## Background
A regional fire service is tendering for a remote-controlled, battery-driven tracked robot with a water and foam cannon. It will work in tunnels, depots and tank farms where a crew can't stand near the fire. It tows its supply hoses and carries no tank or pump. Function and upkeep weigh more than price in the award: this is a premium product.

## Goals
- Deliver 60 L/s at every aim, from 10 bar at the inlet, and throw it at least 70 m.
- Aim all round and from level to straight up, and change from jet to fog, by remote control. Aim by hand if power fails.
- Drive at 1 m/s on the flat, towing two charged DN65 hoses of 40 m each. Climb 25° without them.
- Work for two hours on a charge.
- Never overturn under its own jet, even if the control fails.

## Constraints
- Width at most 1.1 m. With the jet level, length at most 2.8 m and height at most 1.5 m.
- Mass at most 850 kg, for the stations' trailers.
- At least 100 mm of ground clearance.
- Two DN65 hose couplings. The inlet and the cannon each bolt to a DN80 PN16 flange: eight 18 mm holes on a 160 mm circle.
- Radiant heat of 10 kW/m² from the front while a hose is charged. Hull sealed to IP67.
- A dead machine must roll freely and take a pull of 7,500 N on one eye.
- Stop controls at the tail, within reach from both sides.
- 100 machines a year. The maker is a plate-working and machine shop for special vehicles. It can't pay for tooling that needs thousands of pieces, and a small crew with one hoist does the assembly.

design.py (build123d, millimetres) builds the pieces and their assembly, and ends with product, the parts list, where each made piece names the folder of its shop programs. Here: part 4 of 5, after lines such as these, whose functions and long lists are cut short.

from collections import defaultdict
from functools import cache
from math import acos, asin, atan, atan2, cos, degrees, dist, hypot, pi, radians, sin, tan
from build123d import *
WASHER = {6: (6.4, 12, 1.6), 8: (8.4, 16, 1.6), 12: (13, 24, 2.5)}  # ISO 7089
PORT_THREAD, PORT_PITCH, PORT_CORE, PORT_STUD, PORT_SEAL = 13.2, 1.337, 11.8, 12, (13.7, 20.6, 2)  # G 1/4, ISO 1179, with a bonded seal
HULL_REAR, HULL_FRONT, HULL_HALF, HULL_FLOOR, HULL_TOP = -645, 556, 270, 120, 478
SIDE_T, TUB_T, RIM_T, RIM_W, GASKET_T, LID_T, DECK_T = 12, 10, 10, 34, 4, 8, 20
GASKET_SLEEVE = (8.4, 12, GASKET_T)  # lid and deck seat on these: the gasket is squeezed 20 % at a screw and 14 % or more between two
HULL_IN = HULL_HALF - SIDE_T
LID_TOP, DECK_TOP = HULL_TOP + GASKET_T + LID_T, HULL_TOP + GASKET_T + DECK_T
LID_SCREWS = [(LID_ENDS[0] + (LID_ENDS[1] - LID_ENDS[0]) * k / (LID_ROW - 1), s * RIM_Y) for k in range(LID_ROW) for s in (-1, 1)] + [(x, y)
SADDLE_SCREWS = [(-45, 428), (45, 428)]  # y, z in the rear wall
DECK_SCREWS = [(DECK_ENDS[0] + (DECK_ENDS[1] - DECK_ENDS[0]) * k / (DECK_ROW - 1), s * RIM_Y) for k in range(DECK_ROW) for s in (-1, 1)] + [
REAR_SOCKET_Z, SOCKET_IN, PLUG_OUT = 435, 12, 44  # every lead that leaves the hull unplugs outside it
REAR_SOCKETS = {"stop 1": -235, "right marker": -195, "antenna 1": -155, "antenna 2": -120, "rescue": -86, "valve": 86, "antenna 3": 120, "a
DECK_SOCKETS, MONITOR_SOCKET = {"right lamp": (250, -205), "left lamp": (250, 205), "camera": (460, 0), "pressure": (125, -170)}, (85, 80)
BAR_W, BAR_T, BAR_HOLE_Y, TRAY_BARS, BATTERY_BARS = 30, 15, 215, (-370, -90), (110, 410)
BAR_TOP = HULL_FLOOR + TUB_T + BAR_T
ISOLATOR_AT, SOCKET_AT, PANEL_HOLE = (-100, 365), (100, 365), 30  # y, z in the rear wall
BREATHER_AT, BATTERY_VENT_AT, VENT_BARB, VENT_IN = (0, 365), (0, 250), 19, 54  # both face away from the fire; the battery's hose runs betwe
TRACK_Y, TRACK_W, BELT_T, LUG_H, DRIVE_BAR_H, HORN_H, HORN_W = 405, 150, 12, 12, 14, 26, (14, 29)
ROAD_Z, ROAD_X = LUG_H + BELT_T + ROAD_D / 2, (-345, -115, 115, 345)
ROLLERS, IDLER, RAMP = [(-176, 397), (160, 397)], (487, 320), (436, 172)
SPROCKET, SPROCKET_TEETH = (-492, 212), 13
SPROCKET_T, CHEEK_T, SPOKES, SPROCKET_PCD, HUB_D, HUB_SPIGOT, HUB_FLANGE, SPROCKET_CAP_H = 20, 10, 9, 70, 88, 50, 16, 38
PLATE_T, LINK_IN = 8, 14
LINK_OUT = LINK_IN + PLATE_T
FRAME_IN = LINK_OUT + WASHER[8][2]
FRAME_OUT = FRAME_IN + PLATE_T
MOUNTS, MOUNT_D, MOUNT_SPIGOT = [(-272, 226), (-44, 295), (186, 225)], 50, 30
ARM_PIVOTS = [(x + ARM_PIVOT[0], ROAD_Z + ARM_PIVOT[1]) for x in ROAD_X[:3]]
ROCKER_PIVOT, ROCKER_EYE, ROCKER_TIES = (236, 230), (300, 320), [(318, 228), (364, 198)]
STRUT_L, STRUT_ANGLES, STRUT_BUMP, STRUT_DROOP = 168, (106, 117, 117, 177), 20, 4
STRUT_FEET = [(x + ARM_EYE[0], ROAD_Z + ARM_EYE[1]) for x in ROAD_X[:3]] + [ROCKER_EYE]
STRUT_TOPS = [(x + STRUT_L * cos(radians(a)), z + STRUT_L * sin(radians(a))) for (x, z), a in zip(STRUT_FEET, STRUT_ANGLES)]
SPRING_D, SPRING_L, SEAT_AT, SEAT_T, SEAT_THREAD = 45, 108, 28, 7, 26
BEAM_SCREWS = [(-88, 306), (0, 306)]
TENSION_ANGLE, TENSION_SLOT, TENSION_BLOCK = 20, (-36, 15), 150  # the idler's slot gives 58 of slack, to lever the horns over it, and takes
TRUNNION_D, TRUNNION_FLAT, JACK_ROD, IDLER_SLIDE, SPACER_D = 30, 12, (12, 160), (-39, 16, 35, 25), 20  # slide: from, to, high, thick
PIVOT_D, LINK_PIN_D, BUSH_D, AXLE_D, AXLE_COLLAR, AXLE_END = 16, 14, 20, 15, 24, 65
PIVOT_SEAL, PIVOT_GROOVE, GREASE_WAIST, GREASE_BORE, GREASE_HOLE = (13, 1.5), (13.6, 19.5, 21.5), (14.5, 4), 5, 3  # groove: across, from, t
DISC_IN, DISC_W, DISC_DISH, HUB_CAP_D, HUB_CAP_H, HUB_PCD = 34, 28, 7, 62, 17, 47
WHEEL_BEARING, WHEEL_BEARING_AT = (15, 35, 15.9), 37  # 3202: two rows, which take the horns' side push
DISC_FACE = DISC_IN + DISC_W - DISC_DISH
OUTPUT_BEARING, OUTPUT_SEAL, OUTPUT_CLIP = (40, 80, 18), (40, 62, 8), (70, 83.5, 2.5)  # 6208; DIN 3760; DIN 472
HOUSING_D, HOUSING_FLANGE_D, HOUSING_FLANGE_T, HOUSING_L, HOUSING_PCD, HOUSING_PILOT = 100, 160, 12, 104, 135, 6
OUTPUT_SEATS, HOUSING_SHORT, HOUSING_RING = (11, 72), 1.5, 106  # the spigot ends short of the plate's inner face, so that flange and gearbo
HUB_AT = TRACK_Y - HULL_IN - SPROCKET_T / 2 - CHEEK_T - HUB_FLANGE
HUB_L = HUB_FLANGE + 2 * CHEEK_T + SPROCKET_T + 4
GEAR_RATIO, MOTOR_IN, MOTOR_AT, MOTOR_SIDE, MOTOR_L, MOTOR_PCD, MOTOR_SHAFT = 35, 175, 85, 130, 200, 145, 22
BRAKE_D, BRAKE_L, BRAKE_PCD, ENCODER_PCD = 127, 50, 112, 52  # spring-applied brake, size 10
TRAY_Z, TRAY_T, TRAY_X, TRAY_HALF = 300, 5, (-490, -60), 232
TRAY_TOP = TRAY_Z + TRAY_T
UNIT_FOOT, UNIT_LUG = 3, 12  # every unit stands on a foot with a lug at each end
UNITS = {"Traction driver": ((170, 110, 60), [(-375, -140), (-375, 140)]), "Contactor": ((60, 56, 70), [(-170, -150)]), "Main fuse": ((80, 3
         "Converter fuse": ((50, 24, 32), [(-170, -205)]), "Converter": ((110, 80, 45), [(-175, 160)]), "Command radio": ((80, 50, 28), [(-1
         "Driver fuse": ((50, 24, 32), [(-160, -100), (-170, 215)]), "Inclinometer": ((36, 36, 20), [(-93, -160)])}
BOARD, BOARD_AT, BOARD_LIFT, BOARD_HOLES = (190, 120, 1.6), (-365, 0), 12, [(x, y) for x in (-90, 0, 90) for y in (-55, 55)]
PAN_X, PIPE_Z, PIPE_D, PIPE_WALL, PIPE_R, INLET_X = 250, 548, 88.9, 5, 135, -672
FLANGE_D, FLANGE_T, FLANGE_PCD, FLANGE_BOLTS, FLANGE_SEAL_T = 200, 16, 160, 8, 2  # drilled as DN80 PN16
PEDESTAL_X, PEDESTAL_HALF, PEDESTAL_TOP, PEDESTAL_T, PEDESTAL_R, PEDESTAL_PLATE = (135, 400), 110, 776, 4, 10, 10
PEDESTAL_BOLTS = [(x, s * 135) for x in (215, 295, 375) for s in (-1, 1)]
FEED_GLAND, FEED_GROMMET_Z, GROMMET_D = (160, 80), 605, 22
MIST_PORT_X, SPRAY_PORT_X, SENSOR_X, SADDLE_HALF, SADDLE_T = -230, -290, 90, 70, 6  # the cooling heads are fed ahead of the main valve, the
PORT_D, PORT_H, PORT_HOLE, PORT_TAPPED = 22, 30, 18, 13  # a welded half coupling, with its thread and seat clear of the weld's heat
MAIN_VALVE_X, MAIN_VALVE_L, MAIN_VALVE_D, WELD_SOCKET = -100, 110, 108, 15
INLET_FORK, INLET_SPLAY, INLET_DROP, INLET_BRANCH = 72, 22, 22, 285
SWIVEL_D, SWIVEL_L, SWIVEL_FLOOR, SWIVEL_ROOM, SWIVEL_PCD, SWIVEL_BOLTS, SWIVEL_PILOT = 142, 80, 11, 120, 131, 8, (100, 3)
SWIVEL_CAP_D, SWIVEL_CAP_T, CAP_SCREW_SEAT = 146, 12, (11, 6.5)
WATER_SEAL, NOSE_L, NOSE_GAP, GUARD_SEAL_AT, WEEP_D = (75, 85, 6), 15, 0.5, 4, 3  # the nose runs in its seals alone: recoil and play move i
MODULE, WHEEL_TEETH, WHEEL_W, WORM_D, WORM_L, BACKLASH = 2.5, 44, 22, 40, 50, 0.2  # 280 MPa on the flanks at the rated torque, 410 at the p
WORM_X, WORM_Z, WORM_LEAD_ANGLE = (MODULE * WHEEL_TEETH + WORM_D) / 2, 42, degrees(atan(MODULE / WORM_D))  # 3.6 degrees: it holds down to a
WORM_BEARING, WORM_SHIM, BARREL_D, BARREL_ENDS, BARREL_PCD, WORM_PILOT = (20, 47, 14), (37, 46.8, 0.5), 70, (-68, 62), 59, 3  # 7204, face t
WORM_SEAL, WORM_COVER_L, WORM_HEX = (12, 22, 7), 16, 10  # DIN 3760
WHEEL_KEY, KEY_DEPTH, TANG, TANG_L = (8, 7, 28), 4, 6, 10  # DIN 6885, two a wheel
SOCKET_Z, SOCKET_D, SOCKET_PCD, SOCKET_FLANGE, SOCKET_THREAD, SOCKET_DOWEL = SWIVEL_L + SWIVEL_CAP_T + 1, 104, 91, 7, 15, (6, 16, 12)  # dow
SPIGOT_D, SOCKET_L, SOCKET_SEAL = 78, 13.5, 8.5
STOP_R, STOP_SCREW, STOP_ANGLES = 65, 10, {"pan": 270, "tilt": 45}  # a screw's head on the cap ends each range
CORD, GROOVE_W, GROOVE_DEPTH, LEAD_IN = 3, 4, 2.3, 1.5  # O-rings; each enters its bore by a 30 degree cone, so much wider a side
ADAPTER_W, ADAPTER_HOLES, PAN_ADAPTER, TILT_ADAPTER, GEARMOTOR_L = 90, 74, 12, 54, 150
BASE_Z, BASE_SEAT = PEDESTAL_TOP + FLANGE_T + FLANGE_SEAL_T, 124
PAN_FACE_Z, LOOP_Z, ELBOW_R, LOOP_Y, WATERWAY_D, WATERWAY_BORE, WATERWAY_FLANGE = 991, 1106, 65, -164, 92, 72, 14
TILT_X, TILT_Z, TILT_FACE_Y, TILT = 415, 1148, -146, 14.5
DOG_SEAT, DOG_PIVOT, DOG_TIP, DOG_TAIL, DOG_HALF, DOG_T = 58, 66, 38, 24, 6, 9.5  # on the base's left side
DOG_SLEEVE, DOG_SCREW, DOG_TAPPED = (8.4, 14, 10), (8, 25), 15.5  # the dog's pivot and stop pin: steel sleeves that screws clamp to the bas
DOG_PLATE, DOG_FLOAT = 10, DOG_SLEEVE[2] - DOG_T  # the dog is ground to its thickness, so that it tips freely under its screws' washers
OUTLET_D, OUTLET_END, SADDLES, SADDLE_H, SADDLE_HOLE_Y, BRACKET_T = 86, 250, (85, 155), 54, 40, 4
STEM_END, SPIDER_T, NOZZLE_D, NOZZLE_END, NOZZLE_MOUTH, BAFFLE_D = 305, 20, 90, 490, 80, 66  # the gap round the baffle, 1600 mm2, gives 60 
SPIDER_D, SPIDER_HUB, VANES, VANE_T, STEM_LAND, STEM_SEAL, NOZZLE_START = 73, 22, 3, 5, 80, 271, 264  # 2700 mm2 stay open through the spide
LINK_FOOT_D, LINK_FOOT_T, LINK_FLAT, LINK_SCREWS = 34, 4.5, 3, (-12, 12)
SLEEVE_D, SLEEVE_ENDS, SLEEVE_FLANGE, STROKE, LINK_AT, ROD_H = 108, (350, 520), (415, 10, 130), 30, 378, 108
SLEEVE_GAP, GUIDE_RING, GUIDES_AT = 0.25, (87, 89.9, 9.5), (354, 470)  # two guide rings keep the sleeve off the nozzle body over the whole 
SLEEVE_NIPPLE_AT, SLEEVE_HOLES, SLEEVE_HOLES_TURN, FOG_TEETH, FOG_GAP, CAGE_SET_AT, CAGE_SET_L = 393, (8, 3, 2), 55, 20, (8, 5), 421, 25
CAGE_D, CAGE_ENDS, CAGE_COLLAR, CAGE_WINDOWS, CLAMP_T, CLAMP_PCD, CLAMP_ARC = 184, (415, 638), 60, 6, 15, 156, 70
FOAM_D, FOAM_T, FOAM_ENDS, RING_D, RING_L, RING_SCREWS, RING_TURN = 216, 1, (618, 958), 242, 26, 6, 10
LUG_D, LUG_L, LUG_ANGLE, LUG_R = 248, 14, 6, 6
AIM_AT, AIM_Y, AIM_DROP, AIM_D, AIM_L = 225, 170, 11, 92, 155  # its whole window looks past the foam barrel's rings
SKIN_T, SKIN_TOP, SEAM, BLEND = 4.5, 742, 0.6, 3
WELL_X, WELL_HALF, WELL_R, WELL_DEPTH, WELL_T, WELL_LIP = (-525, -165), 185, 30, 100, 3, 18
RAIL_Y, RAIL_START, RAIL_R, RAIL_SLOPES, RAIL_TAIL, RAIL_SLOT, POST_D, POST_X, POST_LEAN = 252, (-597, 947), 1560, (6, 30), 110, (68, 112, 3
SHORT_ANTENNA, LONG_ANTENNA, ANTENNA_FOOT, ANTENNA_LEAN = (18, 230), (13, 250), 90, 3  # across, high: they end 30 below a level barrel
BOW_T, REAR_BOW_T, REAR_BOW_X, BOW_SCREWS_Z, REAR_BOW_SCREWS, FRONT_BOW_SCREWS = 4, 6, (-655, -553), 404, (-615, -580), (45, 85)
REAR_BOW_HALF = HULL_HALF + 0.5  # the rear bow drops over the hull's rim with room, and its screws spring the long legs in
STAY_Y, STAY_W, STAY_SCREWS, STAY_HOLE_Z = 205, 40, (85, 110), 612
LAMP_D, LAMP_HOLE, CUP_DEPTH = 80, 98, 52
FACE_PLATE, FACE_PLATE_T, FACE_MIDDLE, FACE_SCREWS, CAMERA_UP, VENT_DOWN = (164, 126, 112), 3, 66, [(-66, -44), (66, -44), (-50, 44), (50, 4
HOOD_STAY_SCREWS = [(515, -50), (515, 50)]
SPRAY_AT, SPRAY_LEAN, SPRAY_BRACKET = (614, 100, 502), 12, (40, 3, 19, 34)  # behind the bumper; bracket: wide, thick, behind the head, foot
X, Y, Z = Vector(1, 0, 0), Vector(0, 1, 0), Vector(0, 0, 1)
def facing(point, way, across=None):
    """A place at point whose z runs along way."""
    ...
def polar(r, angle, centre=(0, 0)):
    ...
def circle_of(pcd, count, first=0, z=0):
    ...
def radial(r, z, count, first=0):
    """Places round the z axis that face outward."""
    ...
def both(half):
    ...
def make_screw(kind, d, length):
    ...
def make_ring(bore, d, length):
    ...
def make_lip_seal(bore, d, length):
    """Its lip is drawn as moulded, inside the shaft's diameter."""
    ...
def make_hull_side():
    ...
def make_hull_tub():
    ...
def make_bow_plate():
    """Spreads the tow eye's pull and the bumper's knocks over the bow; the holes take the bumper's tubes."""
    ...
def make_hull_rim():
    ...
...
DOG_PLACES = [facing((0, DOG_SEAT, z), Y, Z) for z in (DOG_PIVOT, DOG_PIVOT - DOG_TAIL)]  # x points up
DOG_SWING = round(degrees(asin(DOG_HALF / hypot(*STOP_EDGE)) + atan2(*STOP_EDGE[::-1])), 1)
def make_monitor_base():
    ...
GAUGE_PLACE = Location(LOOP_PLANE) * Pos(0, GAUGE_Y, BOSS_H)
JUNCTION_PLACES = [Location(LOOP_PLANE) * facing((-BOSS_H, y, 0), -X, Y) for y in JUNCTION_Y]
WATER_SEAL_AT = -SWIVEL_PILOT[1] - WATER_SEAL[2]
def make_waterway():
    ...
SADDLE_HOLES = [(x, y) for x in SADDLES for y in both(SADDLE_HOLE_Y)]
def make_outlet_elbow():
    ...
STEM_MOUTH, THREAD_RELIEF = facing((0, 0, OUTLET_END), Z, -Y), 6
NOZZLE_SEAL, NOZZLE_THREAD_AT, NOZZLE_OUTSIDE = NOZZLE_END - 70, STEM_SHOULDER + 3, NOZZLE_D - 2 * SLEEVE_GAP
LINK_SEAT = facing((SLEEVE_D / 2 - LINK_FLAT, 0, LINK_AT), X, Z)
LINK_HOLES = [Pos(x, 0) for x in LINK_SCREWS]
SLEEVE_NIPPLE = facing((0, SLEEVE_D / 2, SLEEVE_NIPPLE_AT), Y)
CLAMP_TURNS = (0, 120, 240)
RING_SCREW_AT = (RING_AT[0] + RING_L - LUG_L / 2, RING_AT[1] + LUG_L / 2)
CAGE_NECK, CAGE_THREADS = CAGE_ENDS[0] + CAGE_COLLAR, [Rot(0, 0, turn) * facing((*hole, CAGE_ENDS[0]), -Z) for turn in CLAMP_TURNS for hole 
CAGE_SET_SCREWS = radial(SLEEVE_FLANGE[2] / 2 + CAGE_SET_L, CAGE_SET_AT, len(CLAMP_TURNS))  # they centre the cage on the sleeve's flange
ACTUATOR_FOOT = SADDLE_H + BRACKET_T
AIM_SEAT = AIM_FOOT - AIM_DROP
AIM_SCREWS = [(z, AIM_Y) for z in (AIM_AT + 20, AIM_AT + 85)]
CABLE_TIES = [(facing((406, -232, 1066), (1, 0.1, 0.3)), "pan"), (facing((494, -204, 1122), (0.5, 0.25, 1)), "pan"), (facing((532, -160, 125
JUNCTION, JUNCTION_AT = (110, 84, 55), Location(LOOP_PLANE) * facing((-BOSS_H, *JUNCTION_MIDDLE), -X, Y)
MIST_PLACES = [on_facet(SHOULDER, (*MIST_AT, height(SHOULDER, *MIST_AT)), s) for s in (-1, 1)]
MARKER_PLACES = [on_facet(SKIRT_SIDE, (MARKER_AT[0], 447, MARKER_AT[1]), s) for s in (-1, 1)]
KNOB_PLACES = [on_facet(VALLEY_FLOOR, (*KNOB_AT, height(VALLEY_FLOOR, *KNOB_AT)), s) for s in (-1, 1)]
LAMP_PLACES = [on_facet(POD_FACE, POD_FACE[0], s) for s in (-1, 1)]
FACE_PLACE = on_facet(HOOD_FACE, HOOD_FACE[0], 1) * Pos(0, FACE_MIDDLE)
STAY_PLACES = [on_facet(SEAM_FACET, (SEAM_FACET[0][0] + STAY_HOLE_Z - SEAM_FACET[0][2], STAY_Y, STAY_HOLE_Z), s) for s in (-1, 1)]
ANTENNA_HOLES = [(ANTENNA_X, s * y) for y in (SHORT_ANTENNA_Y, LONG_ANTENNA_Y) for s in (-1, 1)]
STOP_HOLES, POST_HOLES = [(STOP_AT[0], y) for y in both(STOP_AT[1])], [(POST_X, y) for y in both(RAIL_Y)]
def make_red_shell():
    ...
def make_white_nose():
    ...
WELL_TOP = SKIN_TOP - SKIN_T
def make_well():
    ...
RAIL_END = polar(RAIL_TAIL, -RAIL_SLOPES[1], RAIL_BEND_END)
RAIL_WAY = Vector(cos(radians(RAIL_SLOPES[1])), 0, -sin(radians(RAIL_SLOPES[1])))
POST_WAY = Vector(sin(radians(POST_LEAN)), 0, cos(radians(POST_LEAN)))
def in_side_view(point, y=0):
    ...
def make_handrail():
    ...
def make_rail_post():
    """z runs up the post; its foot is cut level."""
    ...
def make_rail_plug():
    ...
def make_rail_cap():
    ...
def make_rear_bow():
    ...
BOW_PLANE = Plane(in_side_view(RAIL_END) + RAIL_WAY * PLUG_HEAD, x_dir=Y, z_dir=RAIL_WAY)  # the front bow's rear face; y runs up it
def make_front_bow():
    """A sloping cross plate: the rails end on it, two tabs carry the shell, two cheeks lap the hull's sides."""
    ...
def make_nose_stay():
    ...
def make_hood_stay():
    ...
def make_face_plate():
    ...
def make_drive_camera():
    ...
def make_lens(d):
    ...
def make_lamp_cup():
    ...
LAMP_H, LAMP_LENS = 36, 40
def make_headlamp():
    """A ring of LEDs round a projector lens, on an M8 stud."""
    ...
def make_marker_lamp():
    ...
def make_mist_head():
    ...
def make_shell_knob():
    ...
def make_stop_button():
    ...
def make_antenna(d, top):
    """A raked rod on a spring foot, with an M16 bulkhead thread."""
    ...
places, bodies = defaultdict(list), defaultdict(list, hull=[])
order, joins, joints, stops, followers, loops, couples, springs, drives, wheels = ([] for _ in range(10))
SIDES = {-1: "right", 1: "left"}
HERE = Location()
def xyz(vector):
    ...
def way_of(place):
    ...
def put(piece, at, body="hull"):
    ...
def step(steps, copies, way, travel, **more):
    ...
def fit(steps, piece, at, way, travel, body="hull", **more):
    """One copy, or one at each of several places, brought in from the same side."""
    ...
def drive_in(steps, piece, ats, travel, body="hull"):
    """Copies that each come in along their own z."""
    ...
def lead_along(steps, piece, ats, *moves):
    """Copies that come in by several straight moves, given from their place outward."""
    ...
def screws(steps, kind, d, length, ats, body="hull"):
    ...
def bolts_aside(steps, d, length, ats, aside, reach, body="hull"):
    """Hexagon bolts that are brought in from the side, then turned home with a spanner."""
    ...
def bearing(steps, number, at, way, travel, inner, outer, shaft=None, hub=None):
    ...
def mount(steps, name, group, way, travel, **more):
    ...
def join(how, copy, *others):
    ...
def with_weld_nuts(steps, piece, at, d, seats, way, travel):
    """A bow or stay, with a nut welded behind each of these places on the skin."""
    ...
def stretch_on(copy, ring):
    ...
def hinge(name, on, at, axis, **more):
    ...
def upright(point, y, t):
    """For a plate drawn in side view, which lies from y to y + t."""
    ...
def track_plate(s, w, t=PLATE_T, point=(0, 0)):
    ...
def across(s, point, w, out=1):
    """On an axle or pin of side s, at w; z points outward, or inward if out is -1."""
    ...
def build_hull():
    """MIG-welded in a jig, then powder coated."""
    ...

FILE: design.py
def build_track_drive(s):
    name, rotor, out = f"{SIDES[s]} track", f"{SIDES[s]} motor", Y * s
    axis = across(s, SPROCKET, HULL_IN - TRACK_Y)
    motor = axis * MOTOR_PLACE
    unit = []
    gears = step(unit, [put("Gearbox", axis), put("Gearbox output", axis, name), put("Gearbox input", motor, rotor)], Z, 0)
    halves = step(unit, [put("Motor stator", motor * Rot(0, 0, 90 - 90 * s)), put("Motor rotor", motor, rotor)], X, 70)
    tail = motor * Rot(0, 0, 90 - 90 * s) * Pos(0, 0, MOTOR_L)
    screws(unit, "cap", 8, 25, [motor * p for p in circle_of(MOTOR_PCD, 4, 45, 14)])
    fit(unit, "Motor brake", tail, X, 80)
    screws(unit, "cap", 6, 60, [tail * p for p in circle_of(BRAKE_PCD, 3, 0, BRAKE_L)])
    fit(unit, "Motor encoder", tail * Pos(0, 0, BRAKE_L), X, 30)
    screws(unit, "cap", 4, 12, [tail * p for p in circle_of(ENCODER_PCD, 2, 0, BRAKE_L + 4)])
    mount(order, f"{SIDES[s]} gearmotor", unit, Z, 0, path=[xyz(-out * 30), xyz(Z * 400)])

    shaft, cartridge = [], []
    journal = fit(shaft, "Output shaft", axis, Z, 0, name)
    for z, way in zip(OUTPUT_SEATS, (-out, out)):
        bearing(shaft, 6208, axis * Pos(0, 0, z), way, 110, name, "hull", journal)
    housing = fit(cartridge, "Output housing", axis, Z, 0)
    mount(cartridge, f"{SIDES[s]} shaft", shaft, -out, 190)
    fit(cartridge, "Bore circlip 80", axis * Pos(0, 0, OUTPUT_SEATS[0] - OUTPUT_CLIP[2]), -out, 80)
    join("press", housing, fit(cartridge, "Shaft seal", axis * Pos(0, 0, HOUSING_L - OUTPUT_SEAL[2]), out, 90))
    fit(cartridge, "O-ring 106x3", axis * Pos(0, 0, SIDE_T + GROOVE_DEPTH / 2), -out, 80)  # grease keeps it in its groove
    mount(order, f"{SIDES[s]} output", cartridge, out, 100)  # flange sealant on the gearbox's face closes the six bolt holes
    screws(order, "cap", 10, 40, [axis * p for p in circle_of(HOUSING_PCD, 6, 0, SIDE_T + HOUSING_FLANGE_T)])

    hub = axis * Pos(0, 0, HUB_AT)
    fit(order, "Sprocket hub", hub, out, 80, name)
    fit(order, "End washer", hub * Pos(0, 0, HUB_L), out, 20, name)
    screws(order, "cap", 12, 30, [hub * Pos(0, 0, HUB_L + 6)], name)
    fit(order, "Sprocket cheek", track_plate(s, -SPROCKET_T / 2 - CHEEK_T, CHEEK_T, SPROCKET), out, 90, name)

    hinge(name, "hull", in_side_view(SPROCKET, s * TRACK_Y), Y)
    hinge(rotor, "hull", motor.position, X)
    couples.append({"follows": rotor, "drive": name, "ratio": GEAR_RATIO * s, "between": [gears[2], gears[1]], "unit": True})
    drives.append({"joint": name, "by": halves, "rated": 305, "peak": 620, "speed": 510, "brake": True})  # 3 kW at 3000 rpm: 1.2 m/s; 32 degrees ask 295 N m


def axles_of(s):
    """Each wheel of a side: its name, its disc, where it stands and what carries it."""
    arms = [f"{SIDES[s]} arm {k + 1}" for k in range(3)] + [f"{SIDES[s]} rocker"]
    axles = [(f"road wheel {k + 1}", "Road wheel", (x, ROAD_Z), arms[k]) for k, x in enumerate(ROAD_X)] + [("ramp wheel", "Roller", RAMP, arms[3]), ("idler", "Idler", IDLER, arms[3])]
    return axles + [(f"roller {k + 1}", "Roller", p, "hull") for k, p in enumerate(ROLLERS)]


def build_discs(steps, s, out):
    """The outer (1) or inner (-1) disc of every wheel, each on its own bearing on the fixed axle."""
    for name, piece, point, on in axles_of(s):
        body, way = f"{SIDES[s]} {name} {'outer' if out > 0 else 'inner'}", Y * (s * out)
        at = lambda w: across(s, point, out * w, out)
        if piece == "Idler":
            fit(steps, "Idler sleeve", at(LINK_IN), way, 60, on)
        else:
            fit(steps, "Axle spacer", at(LINK_OUT), way, 60, on)
        wheel = []
        disc = fit(wheel, piece, at(DISC_FACE), way, 0, body)
        bearing(wheel, 3202, at(WHEEL_BEARING_AT), way, 40, on, body, hub=disc)
        mount(steps, body, wheel, way, 50)
        fit(steps, "Bearing nut M15", at(AXLE_NUT_AT), way, 25, on)
        fit(steps, "Hub cap", at(DISC_FACE), way, 25, body)
        screws(steps, "button", 5, 25, [at(DISC_FACE + HUB_CAP_H) * p for p in circle_of(HUB_PCD, 6)], body)
        hinge(body, on, at(DISC_FACE).position, Y)
        wheels.append((s, body, disc))


def build_track(s):
    """The endless track is laid round the loose sprocket, and both slide on from the side; the outer cheek and discs then shut its horns in."""
    name, out, loop = f"{SIDES[s]} track", Y * s, []
    hub = across(s, SPROCKET, HUB_AT + HULL_IN - TRACK_Y)
    teeth = fit(loop, "Sprocket", track_plate(s, -SPROCKET_T / 2, SPROCKET_T, SPROCKET), out, 0, name)
    belt = fit(loop, "Track", upright((0, 0), s * TRACK_Y, 0), out, 200, in_place="wound")
    mount(order, name, loop, out, 200)
    fit(order, "Sprocket cheek", track_plate(s, SPROCKET_T / 2, CHEEK_T, SPROCKET), out, 90, name)
    join("press", teeth, *drive_in(order, "Dowel 10x55", [hub * p * Pos(0, 0, 0.5) for p in SPROCKET_DOWELS], 90, name))
    cap = hub * Pos(0, 0, HUB_FLANGE + 2 * CHEEK_T + SPROCKET_T)
    fit(order, "Sprocket cap", cap, out, 90, name)
    screws(order, "button", 8, 90, [cap * p for p in circle_of(SPROCKET_PCD, 8, 22.5, SPROCKET_CAP_H)], name)
    build_discs(order, s, 1)
    return teeth, belt


def swing(pivot, foot, top, shorter):
    """How far an arm turns when its strut gets so much shorter."""
    a, b = dist(pivot, foot), dist(pivot, top)
    angle = lambda length: degrees(acos((a * a + b * b - length * length) / (2 * a * b)))
    return round(angle(STRUT_L) - angle(STRUT_L - shorter), 2)


def build_strut(steps, s, k, arm, pivot):
    foot, top, turn = STRUT_FEET[k], STRUT_TOPS[k], STRUT_ANGLES[k]
    tube, piston = f"{SIDES[s]} damper {k + 1}", f"{SIDES[s]} damper rod {k + 1}"
    way = in_side_view(polar(1, turn))
    at = facing(in_side_view(foot, s * TRACK_Y), way, Y.cross(way))
    group = []
    pair = step(group, [put("Damper", at, tube), put("Damper rod", at, piston)], Z, 0)
    coil = fit(group, "Spring" if k in (1, 2) else "End spring", at * Pos(0, 0, SEAT_AT + SEAT_T), -way, 170)
    fit(group, "Spring seat", at * Pos(0, 0, SEAT_AT), -way, 60, piston)
    mount(steps, tube, group, Y * s, 70)
    travel = [swing(pivot, foot, top, mm) for mm in (-STRUT_DROOP, STRUT_BUMP)]
    hinge(arm, "hull", in_side_view(pivot, s * TRACK_Y), -Y if k == 3 else Y, range=travel)
    hinge(tube, "hull", in_side_view(top, s * TRACK_Y), Y)
    joints.append({"name": piston, "type": "slide", "on": tube, "moves": piston, "at": xyz(at.position), "axis": xyz(way), "range": [-STRUT_DROOP, STRUT_BUMP]})
    loops.append({"between": [piston, arm], "at": xyz(at.position), "axis": xyz(Y)})
    stops.extend({"joint": arm, "at": end, "between": pair} for end in travel)
    springs.append({"copy": coil, "from": [piston, xyz(at.position + way * (SEAT_AT + SEAT_T))], "to": [tube, xyz(at.position + way * (SEAT_AT + SEAT_T + SPRING_L))]})


def build_suspension(s):
    """Stacked on the bench from the inner side plate outward, then bolted to the hull's three posts."""
    frame, out, axles = [], Y * s, axles_of(s)
    _, _, road, arms = zip(*axles[:4])
    pivots, rocker = ARM_PIVOTS + [ROCKER_PIVOT], arms[3]
    link_pins = [[p] for p in STRUT_FEET[:3]] + [[ROCKER_EYE] + ROCKER_TIES]

    def links(w):
        return [fit(frame, "Arm plate", track_plate(s, w, point=p), out, 70, arm) for p, arm in zip(road, arms[:3])] + [fit(frame, "Rocker plate", track_plate(s, w), out, 70, rocker)]

    def beam_washers(half):
        fit(frame, "Washer M8", [across(s, p, half * LINK_OUT, half) for p in BEAM_SCREWS], out, 20)

    def frame_screws(half):
        pivot_screw = "Grease bolt" if half > 0 else "Button screw M8x20"
        for pins, w, screw, on in ((pivots, FRAME_OUT, pivot_screw, "hull"), (STRUT_TOPS, FRAME_OUT, "Button screw M8x20", "hull"), ([TENSION_AT], LINK_OUT, "Button screw M8x16", rocker)):
            drive_in(frame, "Washer M8", [across(s, p, half * w, half) for p in pins], 20, on)
            drive_in(frame, screw, [across(s, p, half * (w + WASHER[8][2]), half) for p in pins], 21, on)
        screws(frame, "button", 8, 20, [across(s, p, half * FRAME_OUT, half) for p in BEAM_SCREWS])
        for arm, pins in zip(arms, link_pins):
            screws(frame, "button", 8, 16, [across(s, p, half * LINK_OUT, half) for p in pins], arm)

    fit(frame, "Side plate", track_plate(s, -FRAME_OUT), out, 0)
    for p, arm in zip(pivots, arms):
        group = []
        pin = fit(group, "Pivot pin", across(s, p, 0), out, 0)
        for half in (-1, 1):
            stretch_on(pin, fit(group, "O-ring 13x1.5", across(s, p, half * sum(PIVOT_GROOVE[1:]) / 2), out * half, 15))
        mount(frame, f"{arm} pin", group, out, 20)
    fit(frame, "Strut pin", [across(s, p, 0) for p in STRUT_TOPS], out, 20)
    fit(frame, "Frame spacer", [across(s, p, 0) for p in MOUNTS], out, 20)
    beam_washers(-1)
    fit(frame, "Roller beam", track_plate(s, -LINK_OUT), out, 70)
    inner = links(-LINK_OUT)
    bushes = [fit(frame, "Pivot bush", across(s, p, 0), out, 70, arm) for p, arm in zip(pivots, arms)]
    for arm, pins in zip(arms, link_pins):
        fit(frame, "Link pin", [across(s, p, 0) for p in pins], out, 40, arm)
    for _, _, point, on in axles:
        fit(frame, "Axle", across(s, point, 0), out, 110, on)

    # One self-locking nut tensions the track: the track's pull keeps it on the tension block.
    jack, slot, ahead = [], upright(IDLER, s * TRACK_Y, 0) * Rot(0, 0, TENSION_ANGLE), in_side_view(polar(1, TENSION_ANGLE))
    along, seat = lambda mm: slot * facing((mm, 0, 0), X, Y), TRUNNION_FLAT - TENSION_BLOCK
    fit(jack, "Idler slide", slot, out, 0, rocker)
    fit(jack, "Jack rod", along(-AXLE_COLLAR / 2), -ahead, 30, rocker)
    fit(jack, "Lock nut M12", along(seat + WASHER[12][2]), -ahead, 60, rocker)
    fit(jack, "Washer M12", along(seat), -ahead, 40, rocker)
    fit(jack, "Tension block", slot * Pos(-TENSION_BLOCK, 0), -ahead, 40, rocker)
    mount(frame, f"{SIDES[s]} jack", jack, out, 90)
    frame_screws(-1)
    for k in range(4):
        build_strut(frame, s, k, arms[k], pivots[k])
    for bush, *plates in zip(bushes, inner, links(LINK_IN)):
        join("press", bush, *plates)
    fit(frame, "Roller beam", track_plate(s, LINK_IN), out, 70)
    beam_washers(1)
    fit(frame, "Side plate", track_plate(s, FRAME_IN), out, 60)
    frame_screws(1)
    build_discs(frame, s, -1)
    mount(order, f"{SIDES[s]} suspension", frame, out, 200)
    drive_in(order, "Washer M12", [across(s, p, FRAME_OUT) for p in MOUNTS], 10)
    screws(order, "cap", 12, 90, [across(s, p, FRAME_OUT + WASHER[12][2]) for p in MOUNTS])


SOCKETS = {name: facing((HULL_REAR, y, REAR_SOCKET_Z), -X, Y) for name, y in REAR_SOCKETS.items()} | {name: Pos(*p, DECK_TOP) for name, p in DECK_SOCKETS.items()}
FEED_SOCKET = Pos(*MONITOR_SOCKET, DECK_TOP)


def build_electrics():
    battery = Pos(sum(BATTERY_BARS) / 2, 0, BAR_TOP)
    fit(order, "Battery", battery, Z, 400)
    screws(order, "cap", 10, 20, [battery * Pos(*p, 6) for p in BATTERY_SCREWS])
    feet = [(x, y) for x in TRAY_BARS for y in both(BAR_HOLE_Y)]
    fit(order, "Tray post", [Pos(*p, BAR_TOP) for p in feet], Z, 400)
    for piece, at in (("Battery vent", BATTERY_VENT_AT), ("Breather", BREATHER_AT), ("Isolator", ISOLATOR_AT), ("Charge socket", SOCKET_AT)):
        fit(order, piece, facing((HULL_REAR, *at), -X, Y), -X, 70)
        fit(order, "Panel nut M30", facing((HULL_REAR + TUB_T, *at), X), X, 60)
    tray = []
    plate = fit(tray, "Tray", Pos(0, 0, TRAY_Z), Z, 0)
    holes = [Pos(BOARD_AT[0] + x, BOARD_AT[1] + y) for x, y in BOARD_HOLES]
    join("press", plate, *fit(tray, "Standoff M3x12", [p * Pos(0, 0, TRAY_Z) for p in holes], -Z, 20))
    fit(tray, "Control board", Pos(*BOARD_AT, TRAY_Z + BOARD_LIFT), Z, 20)
    screws(tray, "cap", 3, 8, [p * Pos(0, 0, TRAY_Z + BOARD_LIFT + BOARD[2]) for p in holes])
    for name, (_, spots) in UNITS.items():
        fit(tray, name, [Pos(*p, TRAY_TOP) for p in spots], Z, 90)
        screws(tray, "cap", 4, 8, [Pos(x + u, y + v, TRAY_TOP + UNIT_FOOT) for x, y in spots for u, v in unit_screws(name)])
    mount(order, "tray", tray, Z, 250)
    screws(order, "cap", 8, 16, [Pos(*p, TRAY_TOP) for p in feet])
    fit(order, "Hull gasket", Pos(0, 0, HULL_TOP), Z, 20)
    fit(order, "Gasket sleeve", [Pos(*p, HULL_TOP) for p in LID_SCREWS + DECK_SCREWS], Z, 20)
    fit(order, "Deck", Pos(0, 0, HULL_TOP + GASKET_T), Z, 30)
    screws(order, "button", 8, 35, [Pos(*p, DECK_TOP) for p in DECK_SCREWS])
    drive_in(order, "Bulkhead socket", SOCKETS.values(), 20)
    fit(order, "Monitor socket", FEED_SOCKET, Z, 20)


def close_lid():
    lead_along(order, "Lid", [Pos(0, 0, HULL_TOP + GASKET_T)], Z * 2.5, Y * 560)
    screws(order, "button", 8, 25, [Pos(*p, LID_TOP) for p in LID_SCREWS])


def build_water_pipe():
    """TIG-welded as one with the pedestal (309L filler from stainless to mild steel), and tested at 15 bar."""
    group, inlet = [], facing((INLET_X, 0, PIPE_Z), -X, Z)
    walls = [fit(group, "Pedestal wall", at, Y, 20) for at in (HERE, Pos(0, 0, sum(PEDESTAL_Z)) * Rot(180, 0, 0))]
    foot = fit(group, "Pedestal foot", Pos(0, 0, DECK_TOP), -Z, 20)
    pipe = fit(group, "Water pipe", HERE, -X, 200)
    back = fit(group, "Pedestal back", Location(Plane.YZ.offset(PEDESTAL_X[0])), Z, 300)
    top = fit(group, "Pedestal top", Pos(0, 0, PEDESTAL_Z[1]), Z, 40)
    flange = fit(group, "Monitor flange", Pos(PAN_X, 0, PEDESTAL_TOP), Z, 30)
    join("weld", *walls)
    for half in walls:
        join("weld", half, foot, back, top)
    join("weld", flange, top, pipe)
    join("weld", pipe, *drive_in(group, "Port boss", [SENSOR_PORT], 10))
    seat = Pos(MAIN_VALVE_X, 0, PIPE_Z)
    valve = step(group, [put("Main valve", seat), put("Main valve disc", seat, "main valve")], -X, 30)
    feed = fit(group, "Inlet pipe", HERE, -X, 30)
    join("weld", valve[0], pipe, feed)
    join("weld", feed, *drive_in(group, "Port boss", MIST_PORTS + SPRAY_PORTS, 10))
    hinge("main valve", "hull", seat.position, Y, range=[0, 90])
    drives.append({"joint": "main valve", "by": valve, "rated": 50, "peak": 60, "speed": 30, "brake": False})  # it shuts in 3 s, slowly enough for the hoses
    join("weld", feed, fit(group, "Pipe saddle", Location(Plane.YZ.offset(HULL_REAR - SADDLE_T)), -Z, 60), fit(group, "Inlet flange", inlet * Pos(0, 0, -FLANGE_T), -X, 30))
    fit(group, "Grommet", facing((PEDESTAL_X[0], FEED_GLAND[1], FEED_GROMMET_Z), X), -X, 20)
    for piece, ports in (("Pressure sensor", [SENSOR_PORT]), ("Hose nipple", MIST_PORTS + SPRAY_PORTS)):
        drive_in(group, "Bonded seal", [port * Pos(0, 0, PORT_H) for port in ports], 10)
        drive_in(group, piece, [port * ON_SEAL for port in ports], PORT_STUD + 3)
    fit(group, "Cable gland", Pos(*FEED_GLAND, PEDESTAL_TOP), Z, 20)
    mount(order, "water column", group, Z, 140)
    screws(order, "cap", 12, 25, [Pos(*p, PEDESTAL_Z[0]) for p in PEDESTAL_BOLTS])
    screws(order, "cap", 8, 16, [facing((HULL_REAR - SADDLE_T, *p), -X) for p in SADDLE_SCREWS])
    fit(order, "Flange gasket", inlet, -X, 20)
    at = Pos(INLET_X - FLANGE_SEAL_T, 0, PIPE_Z)
    balls = {f"{side} valve": at * branch * facing((0, 0, VALVE_AT), X, Z) for side, branch in zip(SIDES.values(), INLET_BRANCHES)}
    case, *levers = step(order, [put("Breeching", at)] + [put("Valve lever", ball, name) for name, ball in balls.items()], Z - X * 0.2, 140)
    for s, (name, ball), lever in zip(SIDES, balls.items(), levers):
        hinge(name, "hull", ball.position, way_of(ball) * -s, range=[0, 90], holds_by=[lever, case])
    bolts_aside(order, 16, 35, [inlet * Pos(0, 0, FLANGE_SEAL_T + FLANGE_T) * p for p in FLANGE_HOLES], lambda p: Y * p.Y, 130)
    drive_in(order, "Hose coupling", [at * b * Pos(0, 0, INLET_BRANCH) for b in INLET_BRANCHES], 30)
    drive_in(order, "Relief valve", [at * RELIEF_PLACE], 30)


SPRAY_HEADS = [Pos(0, y) * SPRAY_PLACE for y in both(SPRAY_AT[1])]


def build_bodywork():
    # 10 kW/m2 put 2.5 kW on the nose. The two heads give 20 l/min whenever a hose is charged; a fifth of that on the nose carries it off and warms by 9 K.
    drive_in(order, "Spray head", SPRAY_HEADS, 35)
    for s, at in zip(SIDES, SPRAY_HEADS):
        lead_along(order, "Panel nut M16", [at * Pos(0, 0, -SPRAY_BRACKET[1]) * Rot(180, 0, 0)], way_of(at) * -23, Y * s * -45, Z * 150)
    drive_in(order, "Cable plug", [SOCKETS[name] for name in DECK_SOCKETS], 300)
    fit(order, "Monitor plug", FEED_SOCKET, Z, 300)
    for y, seat in zip(both(STAY_Y), STAY_PLACES):
        with_weld_nuts(order, "Nose stay", Pos(0, y), 6, [seat], Z, 30)
    with_weld_nuts(order, "Hood stay", HERE, 5, [FACE_PLACE * Pos(*p) for p in FACE_SCREWS], Z, 30)
    screws(order, "cap", 6, 16, [Pos(*p, DECK_TOP + BOW_T) for p in [(x, y) for x in STAY_SCREWS for y in both(STAY_Y)] + HOOD_STAY_SCREWS])
    group = []
    nose = fit(group, "White nose", HERE, Z, 0)
    for side, at in zip(SIDES.values(), LAMP_PLACES):
        lamp, way, seat = [], way_of(at), at * Pos(0, 0, 4 - CUP_DEPTH)
        join("glue", nose, fit(lamp, "Lamp cup", at, Z, 0))
        step(lamp, [put("Headlamp", seat), put("Headlamp lens", seat * Pos(0, 0, LAMP_H - 7))], way, 70)
        fit(lamp, "Lock nut M8", at * Pos(0, 0, -CUP_DEPTH) * Rot(180, 0, 0), -way, 20)
        mount(group, f"{side} lamp", lamp, way, 90)
    mount(order, "nose", group, Z, 380)
    drive_in(order, "Washer M6", STAY_PLACES, 10)
    screws(order, "button", 6, 16, [at * Pos(0, 0, WASHER[6][2]) for at in STAY_PLACES])
    face, way, eye = [], way_of(FACE_PLACE), FACE_PLACE * Pos(0, CAMERA_UP)
    fit(face, "Face plate", FACE_PLACE, Z, 0)
    step(face, [put("Drive camera", eye * Pos(0, 0, FACE_PLATE_T)), put("Drive camera lens", eye * Pos(0, 0, FACE_PLATE_T + 1))], way, 90)
    fit(face, "Panel nut M40", eye * Rot(180, 0, 0), -way, 80)
    mount(order, "camera", face, way, 100)
    screws(order, "button", 5, 16, [FACE_PLACE * Pos(*p, FACE_PLATE_T) for p in FACE_SCREWS])

    group, under = [], lambda p: Pos(*p, WELL_TOP - REAR_BOW_T) * Rot(180, 0, 0)
    shell = fit(group, "Red shell", HERE, Z, 0)
    join("glue", shell, fit(group, "Stowage well", Pos(sum(WELL_X) / 2, 0, WELL_TOP) * Rot(180, 0, 0), -Z, 300))
    for at in MARKER_PLACES:
        lamp = step(group, [put("Marker lamp", at), put("Marker lamp lens", at * Pos(0, 0, -5))], way_of(at), 40)
        join("press", shell, lamp[0])
    drive_in(group, "Mist head", MIST_PLACES, 35)
    drive_in(group, "Panel nut M16", [at * Pos(0, 0, -SKIN_T) * Rot(180, 0, 0) for at in MIST_PLACES], 25)
    fit(group, "Rear bow", HERE, -Z, 380)
    for s in SIDES:
        rail, at = [], Pos(0, s * RAIL_Y)
        tube = fit(rail, "Handrail", at, Z, 0)
        start = in_side_view(polar(1, 180 - RAIL_SLOPES[0]))
        join("weld", tube, fit(rail, "Rail post", at * Pos(POST_X, 0, WELL_TOP) * Rot(0, POST_LEAN, 0), -POST_WAY, 30),
             fit(rail, "Rail plug", at * facing(in_side_view(RAIL_END), RAIL_WAY), RAIL_WAY, 40), fit(rail, "Rail cap", at * facing(in_side_view(RAIL_START), start), start, 20))
        mount(group, f"{SIDES[s]} rail", rail, Z, 0, path=[xyz(Z * (SKIN_T - 0.5)), xyz(-RAIL_WAY * 140)])
    screws(group, "cap", 10, 20, [under(p) for p in POST_HOLES])
    with_weld_nuts(group, "Front bow", HERE, 8, KNOB_PLACES, RAIL_WAY + -Z * 0.4, 60)
    screws(group, "cap", 8, 16, [Location(BOW_PLANE) * Pos(y, 0, BOW_T) for y in both(RAIL_Y)])
    drive_in(group, "Shell knob", KNOB_PLACES, 20)
    for piece, holes in (("Short antenna", ANTENNA_HOLES[:2]), ("Long antenna", ANTENNA_HOLES[2:])):
        fit(group, piece, [Pos(*p, SKIN_TOP) for p in holes], Z, 30)
    drive_in(group, "Panel nut M16", [under(p) for p in ANTENNA_HOLES], 25)
    fit(group, "Stop button", [Pos(*p, SKIN_TOP) for p in STOP_HOLES], Z, 60)
    drive_in(group, "Panel nut M22", [under(p) for p in STOP_HOLES], 55)
    mount(order, "shell", group, Z, 400)
    for s in SIDES:  # the plug on the rescue socket only bridges the brakes' feed
        lead_along(order, "Cable plug", [SOCKETS[name] for name, y in REAR_SOCKETS.items() if s * y > 0], X * -20, Y * s * 450)
    feet = [(x, REAR_BOW_HALF + REAR_BOW_T) for x in REAR_BOW_SCREWS] + [(x, HULL_HALF + BOW_T) for x in FRONT_BOW_SCREWS]  # a long key reaches the front ones under the track's upper run
    screws(order, "button", 8, 16, [facing((x, s * y, BOW_SCREWS_Z), Y * s) for x, y in feet for s in SIDES])


def bolt_on(steps, piece, at, mouth, holder, body):
    """A spindle or the nozzle's stem, with its O-ring, dowels and screws, on a socket of the copy holder."""
    group, way = [], way_of(mouth)
    join("press", holder, *drive_in(steps, "Dowel 6x16", [mouth * p * Pos(0, 0, SOCKET_FLANGE - 0.5 - SOCKET_DOWEL[1]) for p in SOCKET_DOWELS], 20, body))
    end = fit(group, piece, at, Z, 0, body)
    stretch_on(end, fit(group, "O-ring 72x3", mouth * Pos(0, 0, -SOCKET_SEAL), -way, 20, body))
    mount(steps, piece.lower(), group, way, 20)
    screws(steps, "cap", 6, 20, [mouth * p * Pos(0, 0, SOCKET_FLANGE) for p in SOCKET_SCREWS], body)
    return end


def build_swivel(group, name, at, holder, spindle_on, adapter, turn, angle, ratio, rating):
    """Built up on the base or the elbow: spindle, cap, bearings, housing, worm stage and gearmotor, with the spindle turned by angle. Gives the stop screw."""
    cap, shell, worm_body, housing_on, up = [], [], f"{name} worm", "pan", way_of(at)
    lift = lambda z: at * Pos(0, 0, z)
    spun, wound = Rot(0, 0, -angle), Rot(0, 0, angle * WHEEL_TEETH)
    spindle = bolt_on(group, f"{name.title()} spindle", at * spun, at * spun * SPINDLE_MOUTH, holder, spindle_on)
    fit(cap, "Swivel cap", lift(SWIVEL_L), Z, 0, housing_on)
    bearing(cap, 61916, lift(TOP_BEARING_AT), -up, 20, spindle_on, housing_on, spindle)
    stop, = screws(cap, "cap", STOP_SCREW, 10, [lift(SWIVEL_L + SWIVEL_CAP_T) * STOP_PLACES[name]], housing_on)
    mount(group, f"{name} cap", cap, -up, 120)
    fit(group, "Wheel shim", lift(WHEEL_ENDS[1]), -up, 85, spindle_on)
    drive_in(group, "Key 8x7x28", [at * spun * place * Pos(0, 0, -KEY_DEPTH) for place in KEY_PLACES], 15, spindle_on)
    wheel = fit(group, "Worm wheel", lift(WORM_Z) * spun, -up, 85, spindle_on)
    fit(group, "Shaft circlip 80", lift(CLIP_AT), -up, 50, spindle_on)
    bearing(group, 61916, lift(SWIVEL_FLOOR), -up, 50, spindle_on, housing_on, spindle)
    housing = fit(shell, "Gear housing", at, Z, 0, housing_on)
    join("press", housing, fit(shell, "Water seal", lift(GUARD_SEAL_AT), up, 85, housing_on))
    drive_in(shell, "Grease nipple", [at * NIPPLE_PLACE], 10, housing_on)
    mount(group, f"{name} housing", shell, -up, 100)
    seats = lift(SWIVEL_L + SWIVEL_CAP_T - CAP_SCREW_SEAT[1])
    for seat in (seats * p for p in CAP_HOLES):
        group.append({"put": [put("Cap screw M6x16", seat, housing_on)], "path": [xyz(up * 24), xyz(seat.position - seats.position)]})

    axis, motor_end, hand_end = at * WORM_PLACE * wound, at * MOTOR_END, at * HAND_END
    ahead = way_of(axis)
    worm = fit(group, "Worm", axis, ahead, 150, worm_body, lead=round(pi * MODULE, 4))
    group[-1]["at"] = xyz(axis.position)
    for z, way in zip(WORM_SEATS, (-ahead, ahead)):
        bearing(group, 7204, axis * Pos(0, 0, z), way, 70, worm_body, housing_on, worm)
    fit(group, "Worm shim", hand_end * Pos(0, 0, -WORM_PILOT - WORM_SHIM[2]), ahead, 60, housing_on)
    cover = fit(group, "Worm cover", hand_end, ahead, 60, housing_on)
    join("press", cover, fit(group, "Worm seal", hand_end * Pos(0, 0, WORM_COVER_L - WORM_SEAL[2]), ahead, 40, housing_on))
    screws(group, "cap", 5, 16, [hand_end * Pos(0, 0, 8) * p for p in BARREL_HOLES], housing_on)
    grip = axis * Pos(0, 0, HANDWHEEL_AT)
    fit(group, "Handwheel", grip, ahead, 30, worm_body)
    screws(group, "set", 5, 8, [grip * facing((13, 0, 6), X)], worm_body)
    fit(group, f"{name.title()} adapter", motor_end, -ahead, 30, housing_on)
    screws(group, "cap", 5, 16, [motor_end * Pos(0, 0, 6) * p for p in BARREL_HOLES], housing_on)
    seat = motor_end * Pos(0, 0, adapter)
    case = seat * Rot(0, 0, turn)
    motor = step(group, [put(f"{name.title()} gearmotor", case, housing_on), put(f"{name.title()} motor shaft", seat * wound.inverse(), worm_body)], -ahead, adapter + 20)
    screws(group, "cap", 5, 20, [seat * Pos(*p, 10) for p in MOTOR_HOLES], housing_on)
    gland, label = case * MOTOR_GLAND, case * MOTOR_LABEL
    fit(group, "Brass gland", gland, way_of(gland), 20, housing_on)
    join("glue", motor[0], fit(group, "Rating plate", label, way_of(label), 10, housing_on))
    hinge(worm_body, housing_on, axis.position, ahead)
    couples.append({"follows": worm_body, "drive": name, "ratio": ratio * WHEEL_TEETH, "between": [worm, wheel]})
    drives.append({"joint": name, "by": motor, "rated": rating[0], "peak": rating[1], "speed": rating[2], "brake": False})  # the worm locks itself
    return stop

def build_monitor():
    # Recoil is 300 N a bar at the nozzle, 245 a bar at the pressure sensor; the robot's weight holds 2280 N m about the rear road wheels, 2500 about the front ones and 3200 sideways.
    # From pressure, pan, tilt and the inclinometer the controller throttles the main valve so that the jet takes three quarters of that at most:
    # on the flat 47 l/s with the jet level, which pitches the hull 2.1 degrees on its springs, and the full 60 l/s from 26 degrees up, which pitches it 2.5; the rear struts keep 9 of their travel.
    # It shuts the valve if the hull rears 3 degrees.
    # The relief valve needs no controller. It cuts a surge from the rated 10 bar at the inlet off at 10.5, which adds 5 % to the recoil.
    # Were the main valve wide open with the jet level at that pressure, the robot might sit back onto its hose inlets. Whether it would stop there is still to be tested; it needs the fold-down feet, which are not in this model.
    hinge("pan", "hull", PAN_SWIVEL.position, Z, range=[-180, 180])
    hinge("tilt", "pan", BARREL.position, -Y, range=[-TILT, 90 - TILT])
    jet = BARREL * facing((0, 0, 0), X, Z)
    ahead, above = way_of(jet), Plane(jet).x_dir
    joints.append({"name": "pattern", "type": "slide", "on": "tilt", "moves": "pattern", "at": xyz((jet * Pos(0, 0, NOZZLE_SEAL)).position), "axis": xyz(ahead), "range": [-STROKE, 0]})

    fit(order, "Flange gasket", Pos(PAN_X, 0, BASE_Z - FLANGE_SEAL_T), Z, 20)
    base = Pos(PAN_X, 0, BASE_Z)
    foot = fit(order, "Monitor base", base, Z, 30)
    screws(order, "hex", 16, 35, [base * Pos(0, 0, FLANGE_T) * p for p in FLANGE_HOLES])
    dog = fit(order, "Stop dog", base * DOG_PLACES[0] * Pos(0, 0, DOG_FLOAT / 2), Y, 60, "stop dog")
    _, tail = drive_in(order, "Dog sleeve", [base * p for p in DOG_PLACES], 15)
    drive_in(order, "Washer M8", [base * p * Pos(0, 0, DOG_SLEEVE[2]) for p in DOG_PLACES], 10)
    screws(order, "cap", *DOG_SCREW, [base * p * Pos(0, 0, DOG_SLEEVE[2] + WASHER[8][2]) for p in DOG_PLACES])
    hinge("stop dog", "hull", (base * DOG_PLACES[0] * Pos(0, 0, DOG_T / 2)).position, Y, range=list(both(DOG_SWING)))
    head = build_swivel(order, "pan", PAN_SWIVEL, foot, "hull", PAN_ADAPTER, 0, 0, -1, (60, 130, 24))
    followers.append({"joint": "stop dog", "between": [dog, head], "pushed": True})
    stops.extend({"joint": "stop dog", "at": end, "between": [dog, tail]} for end in both(DOG_SWING))

    def flange_bolts(at, clear):
        aside = lambda p: (p - (at * Pos(0, 0, -WATERWAY_FLANGE)).position).normalized() + clear * (1 if (p - at.position).dot(clear) > 0 else -1)
        bolts_aside(order, 6, 25, [at * Pos(0, 0, -WATERWAY_FLANGE) * p * Rot(180, 0, 0) for p in SWIVEL_HOLES], aside, 75, "pan")

    turret, knuckle = [], []
    waterway = fit(turret, "Waterway", HERE, Z, 0, "pan")
    join("press", waterway, *drive_in(turret, "Water seal", [at * Pos(0, 0, WATER_SEAL_AT) for at in (PAN_SWIVEL, TILT_SWIVEL)], 15, "pan"))
    mount(order, "waterway", turret, Z, 30)
    flange_bolts(PAN_SWIVEL, X)
    elbow = fit(knuckle, "Outlet elbow", BARREL, Y, 0, "tilt")
    head = build_swivel(knuckle, "tilt", TILT_SWIVEL, elbow, "tilt", TILT_ADAPTER, -90, TILT, 1, (140, 300, 10))
    stops.extend({"joint": "tilt", "at": end, "between": [elbow, head]} for end in (-TILT, 90 - TILT))
    mount(order, "tilt swivel", knuckle, Y, 0, path=[xyz(Y * (NOSE_L + 2)), xyz(X * 260)])
    flange_bolts(TILT_SWIVEL, Z)
    fit(order, "Pressure gauge", GAUGE_PLACE, way_of(GAUGE_PLACE), 20, "pan")
    fit(order, "Junction box", JUNCTION_AT, way_of(JUNCTION_AT), 20, "pan")
    drive_in(order, "Cap screw M6x16", [p * Pos(0, 0, 8) for p in JUNCTION_PLACES], JUNCTION[2] + 20, "pan")

    nozzle, along = [], lambda z: jet * Pos(0, 0, z)
    stretch_on(bolt_on(order, "Nozzle stem", jet, jet * STEM_MOUTH, elbow, "tilt"), fit(order, "O-ring 74x3", along(STEM_SEAL), ahead, 40, "tilt"))
    body = fit(nozzle, "Nozzle body", jet, Z, 0, "tilt")
    baffle = []
    fit(baffle, "Baffle stem", jet, Z, 0, "tilt")
    fit(baffle, "Spider", along(STEM_END), -ahead, 50, "tilt")
    fit(baffle, "Lock nut M12", along(STEM_END) * Rot(180, 0, 0), -ahead, 30, "tilt")
    mount(nozzle, "baffle", baffle, -ahead, 220)
    fit(nozzle, "Baffle head", jet, ahead, 50, "tilt")
    stretch_on(body, fit(nozzle, "O-ring 84x3", along(NOZZLE_SEAL), ahead, 100, "tilt"))
    for z, way, travel in zip(GUIDES_AT, (-ahead, ahead), (110, 40)):
        fit(nozzle, "Guide ring", along(z), way, travel, "tilt")
    mount(order, "nozzle", nozzle, ahead, 60)

    foam = []
    fit(foam, "Air cage", jet, Z, 0, "pattern")
    turns = [jet * Rot(0, 0, turn) for turn in CLAMP_TURNS]
    fit(foam, "Foam barrel", jet, ahead, 40, "pattern")
    fit(foam, "Mouth ring", jet, ahead, 40, "pattern")
    for z in RING_SCREW_AT:
        screws(foam, "button", 5, 25, [jet * p for p in radial(LUG_D / 2, z, RING_SCREWS, RING_TURN)], "pattern")
        for at in [jet * p * Rot(180, 0, 0) for p in radial(FOAM_D / 2 - FOAM_T - 0.08, z, RING_SCREWS, RING_TURN)]:
            foam.append({"put": [put("Lock nut M5", at, "pattern")], "path": [xyz(way_of(at) * 30), xyz(ahead * (FOAM_ENDS[1] + 20 - z))]})
    fit(foam, "Pattern sleeve", jet, -ahead, 130, "pattern")
    screws(foam, "set", 6, CAGE_SET_L, [jet * p for p in CAGE_SET_SCREWS], "pattern")
    fit(foam, "Cage clamp", [t * Pos(0, 0, CAGE_ENDS[0] - CLAMP_T) for t in turns], -ahead, 80, "pattern")
    screws(foam, "cap", 6, 25, [jet * p * Pos(0, 0, CLAMP_T) for p in CAGE_THREADS], "pattern")
    raised = lambda h, y, z: jet * facing((h, y, z), X, Z)
    fit(foam, "Sleeve link", jet * LINK_SEAT, above, 20, "pattern")
    screws(foam, "cap", 5, 10, [jet * LINK_SEAT * Pos(0, 0, LINK_FOOT_T) * p for p in LINK_HOLES], "pattern")
    drive_in(foam, "Grease nipple", [jet * SLEEVE_NIPPLE], 10, "pattern")
    mount(order, "foam barrel", foam, ahead, 180)

    aim, at = [], jet * Pos(-AIM_DROP, AIM_Y, AIM_AT)
    fit(aim, "Aim bracket", jet, Z, 0, "tilt")
    step(aim, [put("Aiming camera", at, "tilt"), put("Aiming camera window", at * Pos(0, 0, AIM_L - 6), "tilt")], above, 20)
    screws(aim, "cap", 6, 12, [raised(AIM_SEAT - BRACKET_T, y, z) * Rot(180, 0, 0) for z, y in AIM_SCREWS], "tilt")
    mount(order, "aiming camera", aim, above, 140)
    actuator = step(order, [put("Actuator", jet, "tilt"), put("Actuator head", jet, "tilt"), put("Actuator rod", jet, "pattern")], above, 40)
    screws(order, "cap", 6, 20, [raised(ACTUATOR_FOOT + 8, y, z) for z, y in SADDLE_HOLES], "tilt")
    screws(order, "cap", 6, 20, [raised(ROD_H + 6, 0, LINK_AT)], "pattern")
    drives.append({"joint": "pattern", "by": [actuator[0], actuator[2]], "rated": 500, "peak": 600, "speed": 8, "brake": False})  # weight, seal and guide rings ask 150 N at a friction of 0.1, 230 at 0.2; its screw locks itself
    for at, on in CABLE_TIES:
        fit(order, "Cable tie", at, -Y, 20, on, in_place="tied")
    return jet


def copies(piece, shape):
    return [at * shape for at in places[piece]]


if __name__ == "__main__":
    build_hull()
    for s in SIDES:
        build_track_drive(s)
    build_electrics()
    build_water_pipe()
    close_lid()
    build_bodywork()
    sprockets, tracks = {}, {}
    for s in SIDES:
        build_suspension(s)
        sprockets[s], tracks[s] = build_track(s)
    jet = build_monitor()

    assembly = Compound(children=[
        *copies("Hull tub", make_hull_tub()),  # Hull tub
        *copies("Hull side", make_hull_side()),  # Hull side
        *copies("Hull rim", make_hull_rim()),  # Hull rim
        *copies("Bow plate", make_bow_plate()),  # Bow plate
        *copies("Floor bar", make_floor_bar()),  # Floor bar
        *copies("Frame post", make_frame_post()),  # Frame post
        *copies("Tow eye", make_tow_eye()),  # Tow eye
        *copies("Apron", make_apron()),  # Apron
        *copies("Bumper", make_bumper()),  # Bumper
        *copies("Bumper bar", make_bumper_bar()),  # Bumper bar
        *copies("Bumper plate", make_bumper_plate()),  # Bumper plate
        *copies("Spray bracket", make_spray_bracket()),  # Spray bracket
        *copies("Rear guard", make_rear_guard()),  # Rear guard
        *copies("Hull gasket", make_hull_gasket()),  # Hull gasket
        *copies("Gasket sleeve", make_ring(*GASKET_SLEEVE)),  # Gasket sleeve
        *copies("Lid", make_lid()),  # Lid
        *copies("Deck", make_deck()),  # Deck
        *copies("Track", make_track()),  # Track
        *copies("Side plate", make_side_plate()),  # Side plate
        *copies("Arm plate", make_arm_plate()),  # Arm plate
        *copies("Rocker plate", make_rocker_plate()),  # Rocker plate
        *copies("Roller beam", make_roller_beam()),  # Roller beam
        *copies("Frame spacer", make_frame_spacer()),  # Frame spacer
        *copies("Pivot pin", make_pivot_pin()),  # Pivot pin
        *copies("Strut pin", make_strut_pin()),  # Strut pin
        *copies("Grease bolt", make_grease_bolt()),  # Grease bolt
        *copies("Link pin", make_link_pin()),  # Link pin
        *copies("Tension block", make_tension_block()),  # Tension block
        *copies("Idler slide", make_idler_slide()),  # Idler slide
        *copies("Idler sleeve", make_idler_sleeve()),  # Idler sleeve
        *copies("Jack rod", make_screw("rod", *JACK_ROD)),  # Jack rod
        *copies("Pivot bush", make_bush()),  # Pivot bush
        *copies("Axle", make_axle()),  # Axle
        *copies("Axle spacer", make_axle_spacer()),  # Axle spacer
        *copies("Bearing nut M15", make_axle_nut()),  # Bearing nut M15
        *copies("Road wheel", make_road_wheel()),  # Road wheel
        *copies("Roller", make_roller()),  # Roller
        *copies("Idler", make_idler()),  # Idler
        *copies("Hub cap", make_hub_cap()),  # Hub cap
        *copies("Damper", make_damper_body()),  # Damper
        *copies("Damper rod", make_damper_rod()),  # Damper rod
        *copies("Spring", make_spring()),  # Spring
        *copies("End spring", make_end_spring()),  # End spring
        *copies("Spring seat", make_spring_seat()),  # Spring seat
        *copies("Sprocket", make_sprocket()),  # Sprocket
        *copies("Sprocket cheek", make_sprocket_cheek()),  # Sprocket cheek
        *copies("Sprocket hub", make_sprocket_hub()),  # Sprocket hub
        *copies("Sprocket cap", make_sprocket_cap()),  # Sprocket cap
        *copies("End washer", make_end_washer()),  # End washer
        *copies("Output housing", make_output_housing()),  # Output housing
        *copies("Output shaft", make_output_shaft()),  # Output shaft
        *copies("Shaft seal", make_ring(*OUTPUT_SEAL)),  # Shaft seal
        *copies("Gearbox", make_gearbox_case()),  # Gearbox
        *copies("Gearbox output", make_gearbox_output()),  # Gearbox output
        *copies("Gearbox input", make_gearbox_input()),  # Gearbox input
        *copies("Motor stator", make_motor_stator()),  # Motor stator
        *copies("Motor rotor", make_motor_rotor()),  # Motor rotor
        *copies("Motor brake", make_brake()),  # Motor brake
        *copies("Motor encoder", make_encoder()),  # Motor encoder
        *copies("Battery", make_battery()),  # Battery
        *copies("Tray", make_tray()),  # Tray
        *copies("Tray post", make_tray_post()),  # Tray post
        *copies("Traction driver", make_unit("Traction driver")),  # Traction driver
        *copies("Contactor", make_unit("Contactor")),  # Contactor
        *copies("Main fuse", make_unit("Main fuse")),  # Main fuse
        *copies("Converter fuse", make_unit("Converter fuse")),  # Converter fuse
        *copies("Driver fuse", make_unit("Driver fuse")),  # Driver fuse
        *copies("Inclinometer", make_unit("Inclinometer")),  # Inclinometer
        *copies("Converter", make_unit("Converter")),  # Converter
        *copies("Command radio", make_unit("Command radio")),  # Command radio
        *copies("Video radio", make_unit("Video radio")),  # Video radio
        *copies("Control board", make_control_board()),  # Control board
        *copies("Isolator", make_isolator()),  # Isolator
        *copies("Charge socket", make_charge_socket()),  # Charge socket
        *copies("Breather", make_breather()),  # Breather
        *copies("Battery vent", make_battery_vent()),  # Battery vent
        *copies("Water pipe", make_water_pipe()),  # Water pipe
        *copies("Inlet pipe", make_inlet_pipe()),  # Inlet pipe
        *copies("Port boss", make_port_boss()),  # Port boss
        *copies("Bonded seal", make_ring(*PORT_SEAL)),  # Bonded seal
        *copies("Main valve", make_main_valve()),  # Main valve
        *copies("Main valve disc", make_valve_disc()),  # Main valve disc
        *copies("Pressure sensor", make_pressure_sensor()),  # Pressure sensor
        *copies("Monitor flange", make_pipe_flange()),  # Monitor flange
        *copies("Inlet flange", make_pipe_flange()),  # Inlet flange
        *copies("Flange gasket", make_flange_gasket()),  # Flange gasket
        *copies("Pipe saddle", make_pipe_saddle()),  # Pipe saddle
        *copies("Pedestal wall", make_pedestal_wall()),  # Pedestal wall
        *copies("Pedestal back", make_pedestal_back()),  # Pedestal back
        *copies("Pedestal top", make_pedestal_top()),  # Pedestal top
        *copies("Pedestal foot", make_pedestal_foot()),  # Pedestal foot
        *copies("Breeching", make_breeching()),  # Breeching
        *copies("Relief valve", make_relief_valve()),  # Relief valve
        *copies("Valve lever", make_valve_lever()),  # Valve lever
        *copies("Hose coupling", make_hose_coupling()),  # Hose coupling
        *copies("Hose nipple", make_hose_nipple()),  # Hose nipple
        *copies("Mist head", make_mist_head()),  # Mist head
        *copies("Spray head", make_mist_head()),  # Spray head
        *copies("Red shell", make_red_shell()),  # Red shell
        *copies("White nose", make_white_nose()),  # White nose
        *copies("Stowage well", make_well()),  # Stowage well
        *copies("Rear bow", make_rear_bow()),  # Rear bow
        *copies("Front bow", make_front_bow()),  # Front bow
        *copies("Nose stay", make_nose_stay()),  # Nose stay
        *copies("Hood stay", make_hood_stay()),  # Hood stay
        *copies("Shell knob", make_shell_knob()),  # Shell knob
        *copies("Handrail", make_handrail()),  # Handrail
        *copies("Rail post", make_rail_post()),  # Rail post
        *copies("Rail plug", make_rail_plug()),  # Rail plug
        *copies("Rail cap", make_rail_cap()),  # Rail cap
        *copies("Face plate", make_face_plate()),  # Face plate
        *copies("Lamp cup", make_lamp_cup()),  # Lamp cup
        *copies("Headlamp", make_headlamp()),  # Headlamp
        *copies("Headlamp lens", make_lens(LAMP_LENS)),  # Headlamp lens
        *copies("Marker lamp", make_marker_lamp()),  # Marker lamp
        *copies("Marker lamp lens", make_lens(34)),  # Marker lamp lens
        *copies("Drive camera", make_drive_camera()),  # Drive camera
        *copies("Drive camera lens", make_lens(42)),  # Drive camera lens
        *copies("Short antenna", make_antenna(*SHORT_ANTENNA)),  # Short antenna
        *copies("Long antenna", make_antenna(*LONG_ANTENNA)),  # Long antenna
        *copies("Stop button", make_stop_button()),  # Stop button
        *copies("Monitor base", make_monitor_base()),  # Monitor base
        *copies("Waterway", make_waterway()),  # Waterway
        *copies("Outlet elbow", make_outlet_elbow()),  # Outlet elbow
        *copies("Gear housing", make_gear_housing()),  # Gear housing
        *copies("Swivel cap", make_swivel_cap()),  # Swivel cap
        *copies("Pan spindle", make_spindle()),  # Pan spindle
        *copies("Tilt spindle", make_spindle()),  # Tilt spindle
        *copies("Wheel shim", make_wheel_shim()),  # Wheel shim
        *copies("Worm wheel", make_worm_wheel()),  # Worm wheel
        *copies("Worm", make_worm()),  # Worm
        *copies("Worm seal", make_ring(*WORM_SEAL)),  # Worm seal
        *copies("Worm shim", make_ring(*WORM_SHIM)),  # Worm shim
        *copies("Water seal", make_lip_seal(*WATER_SEAL)),  # Water seal
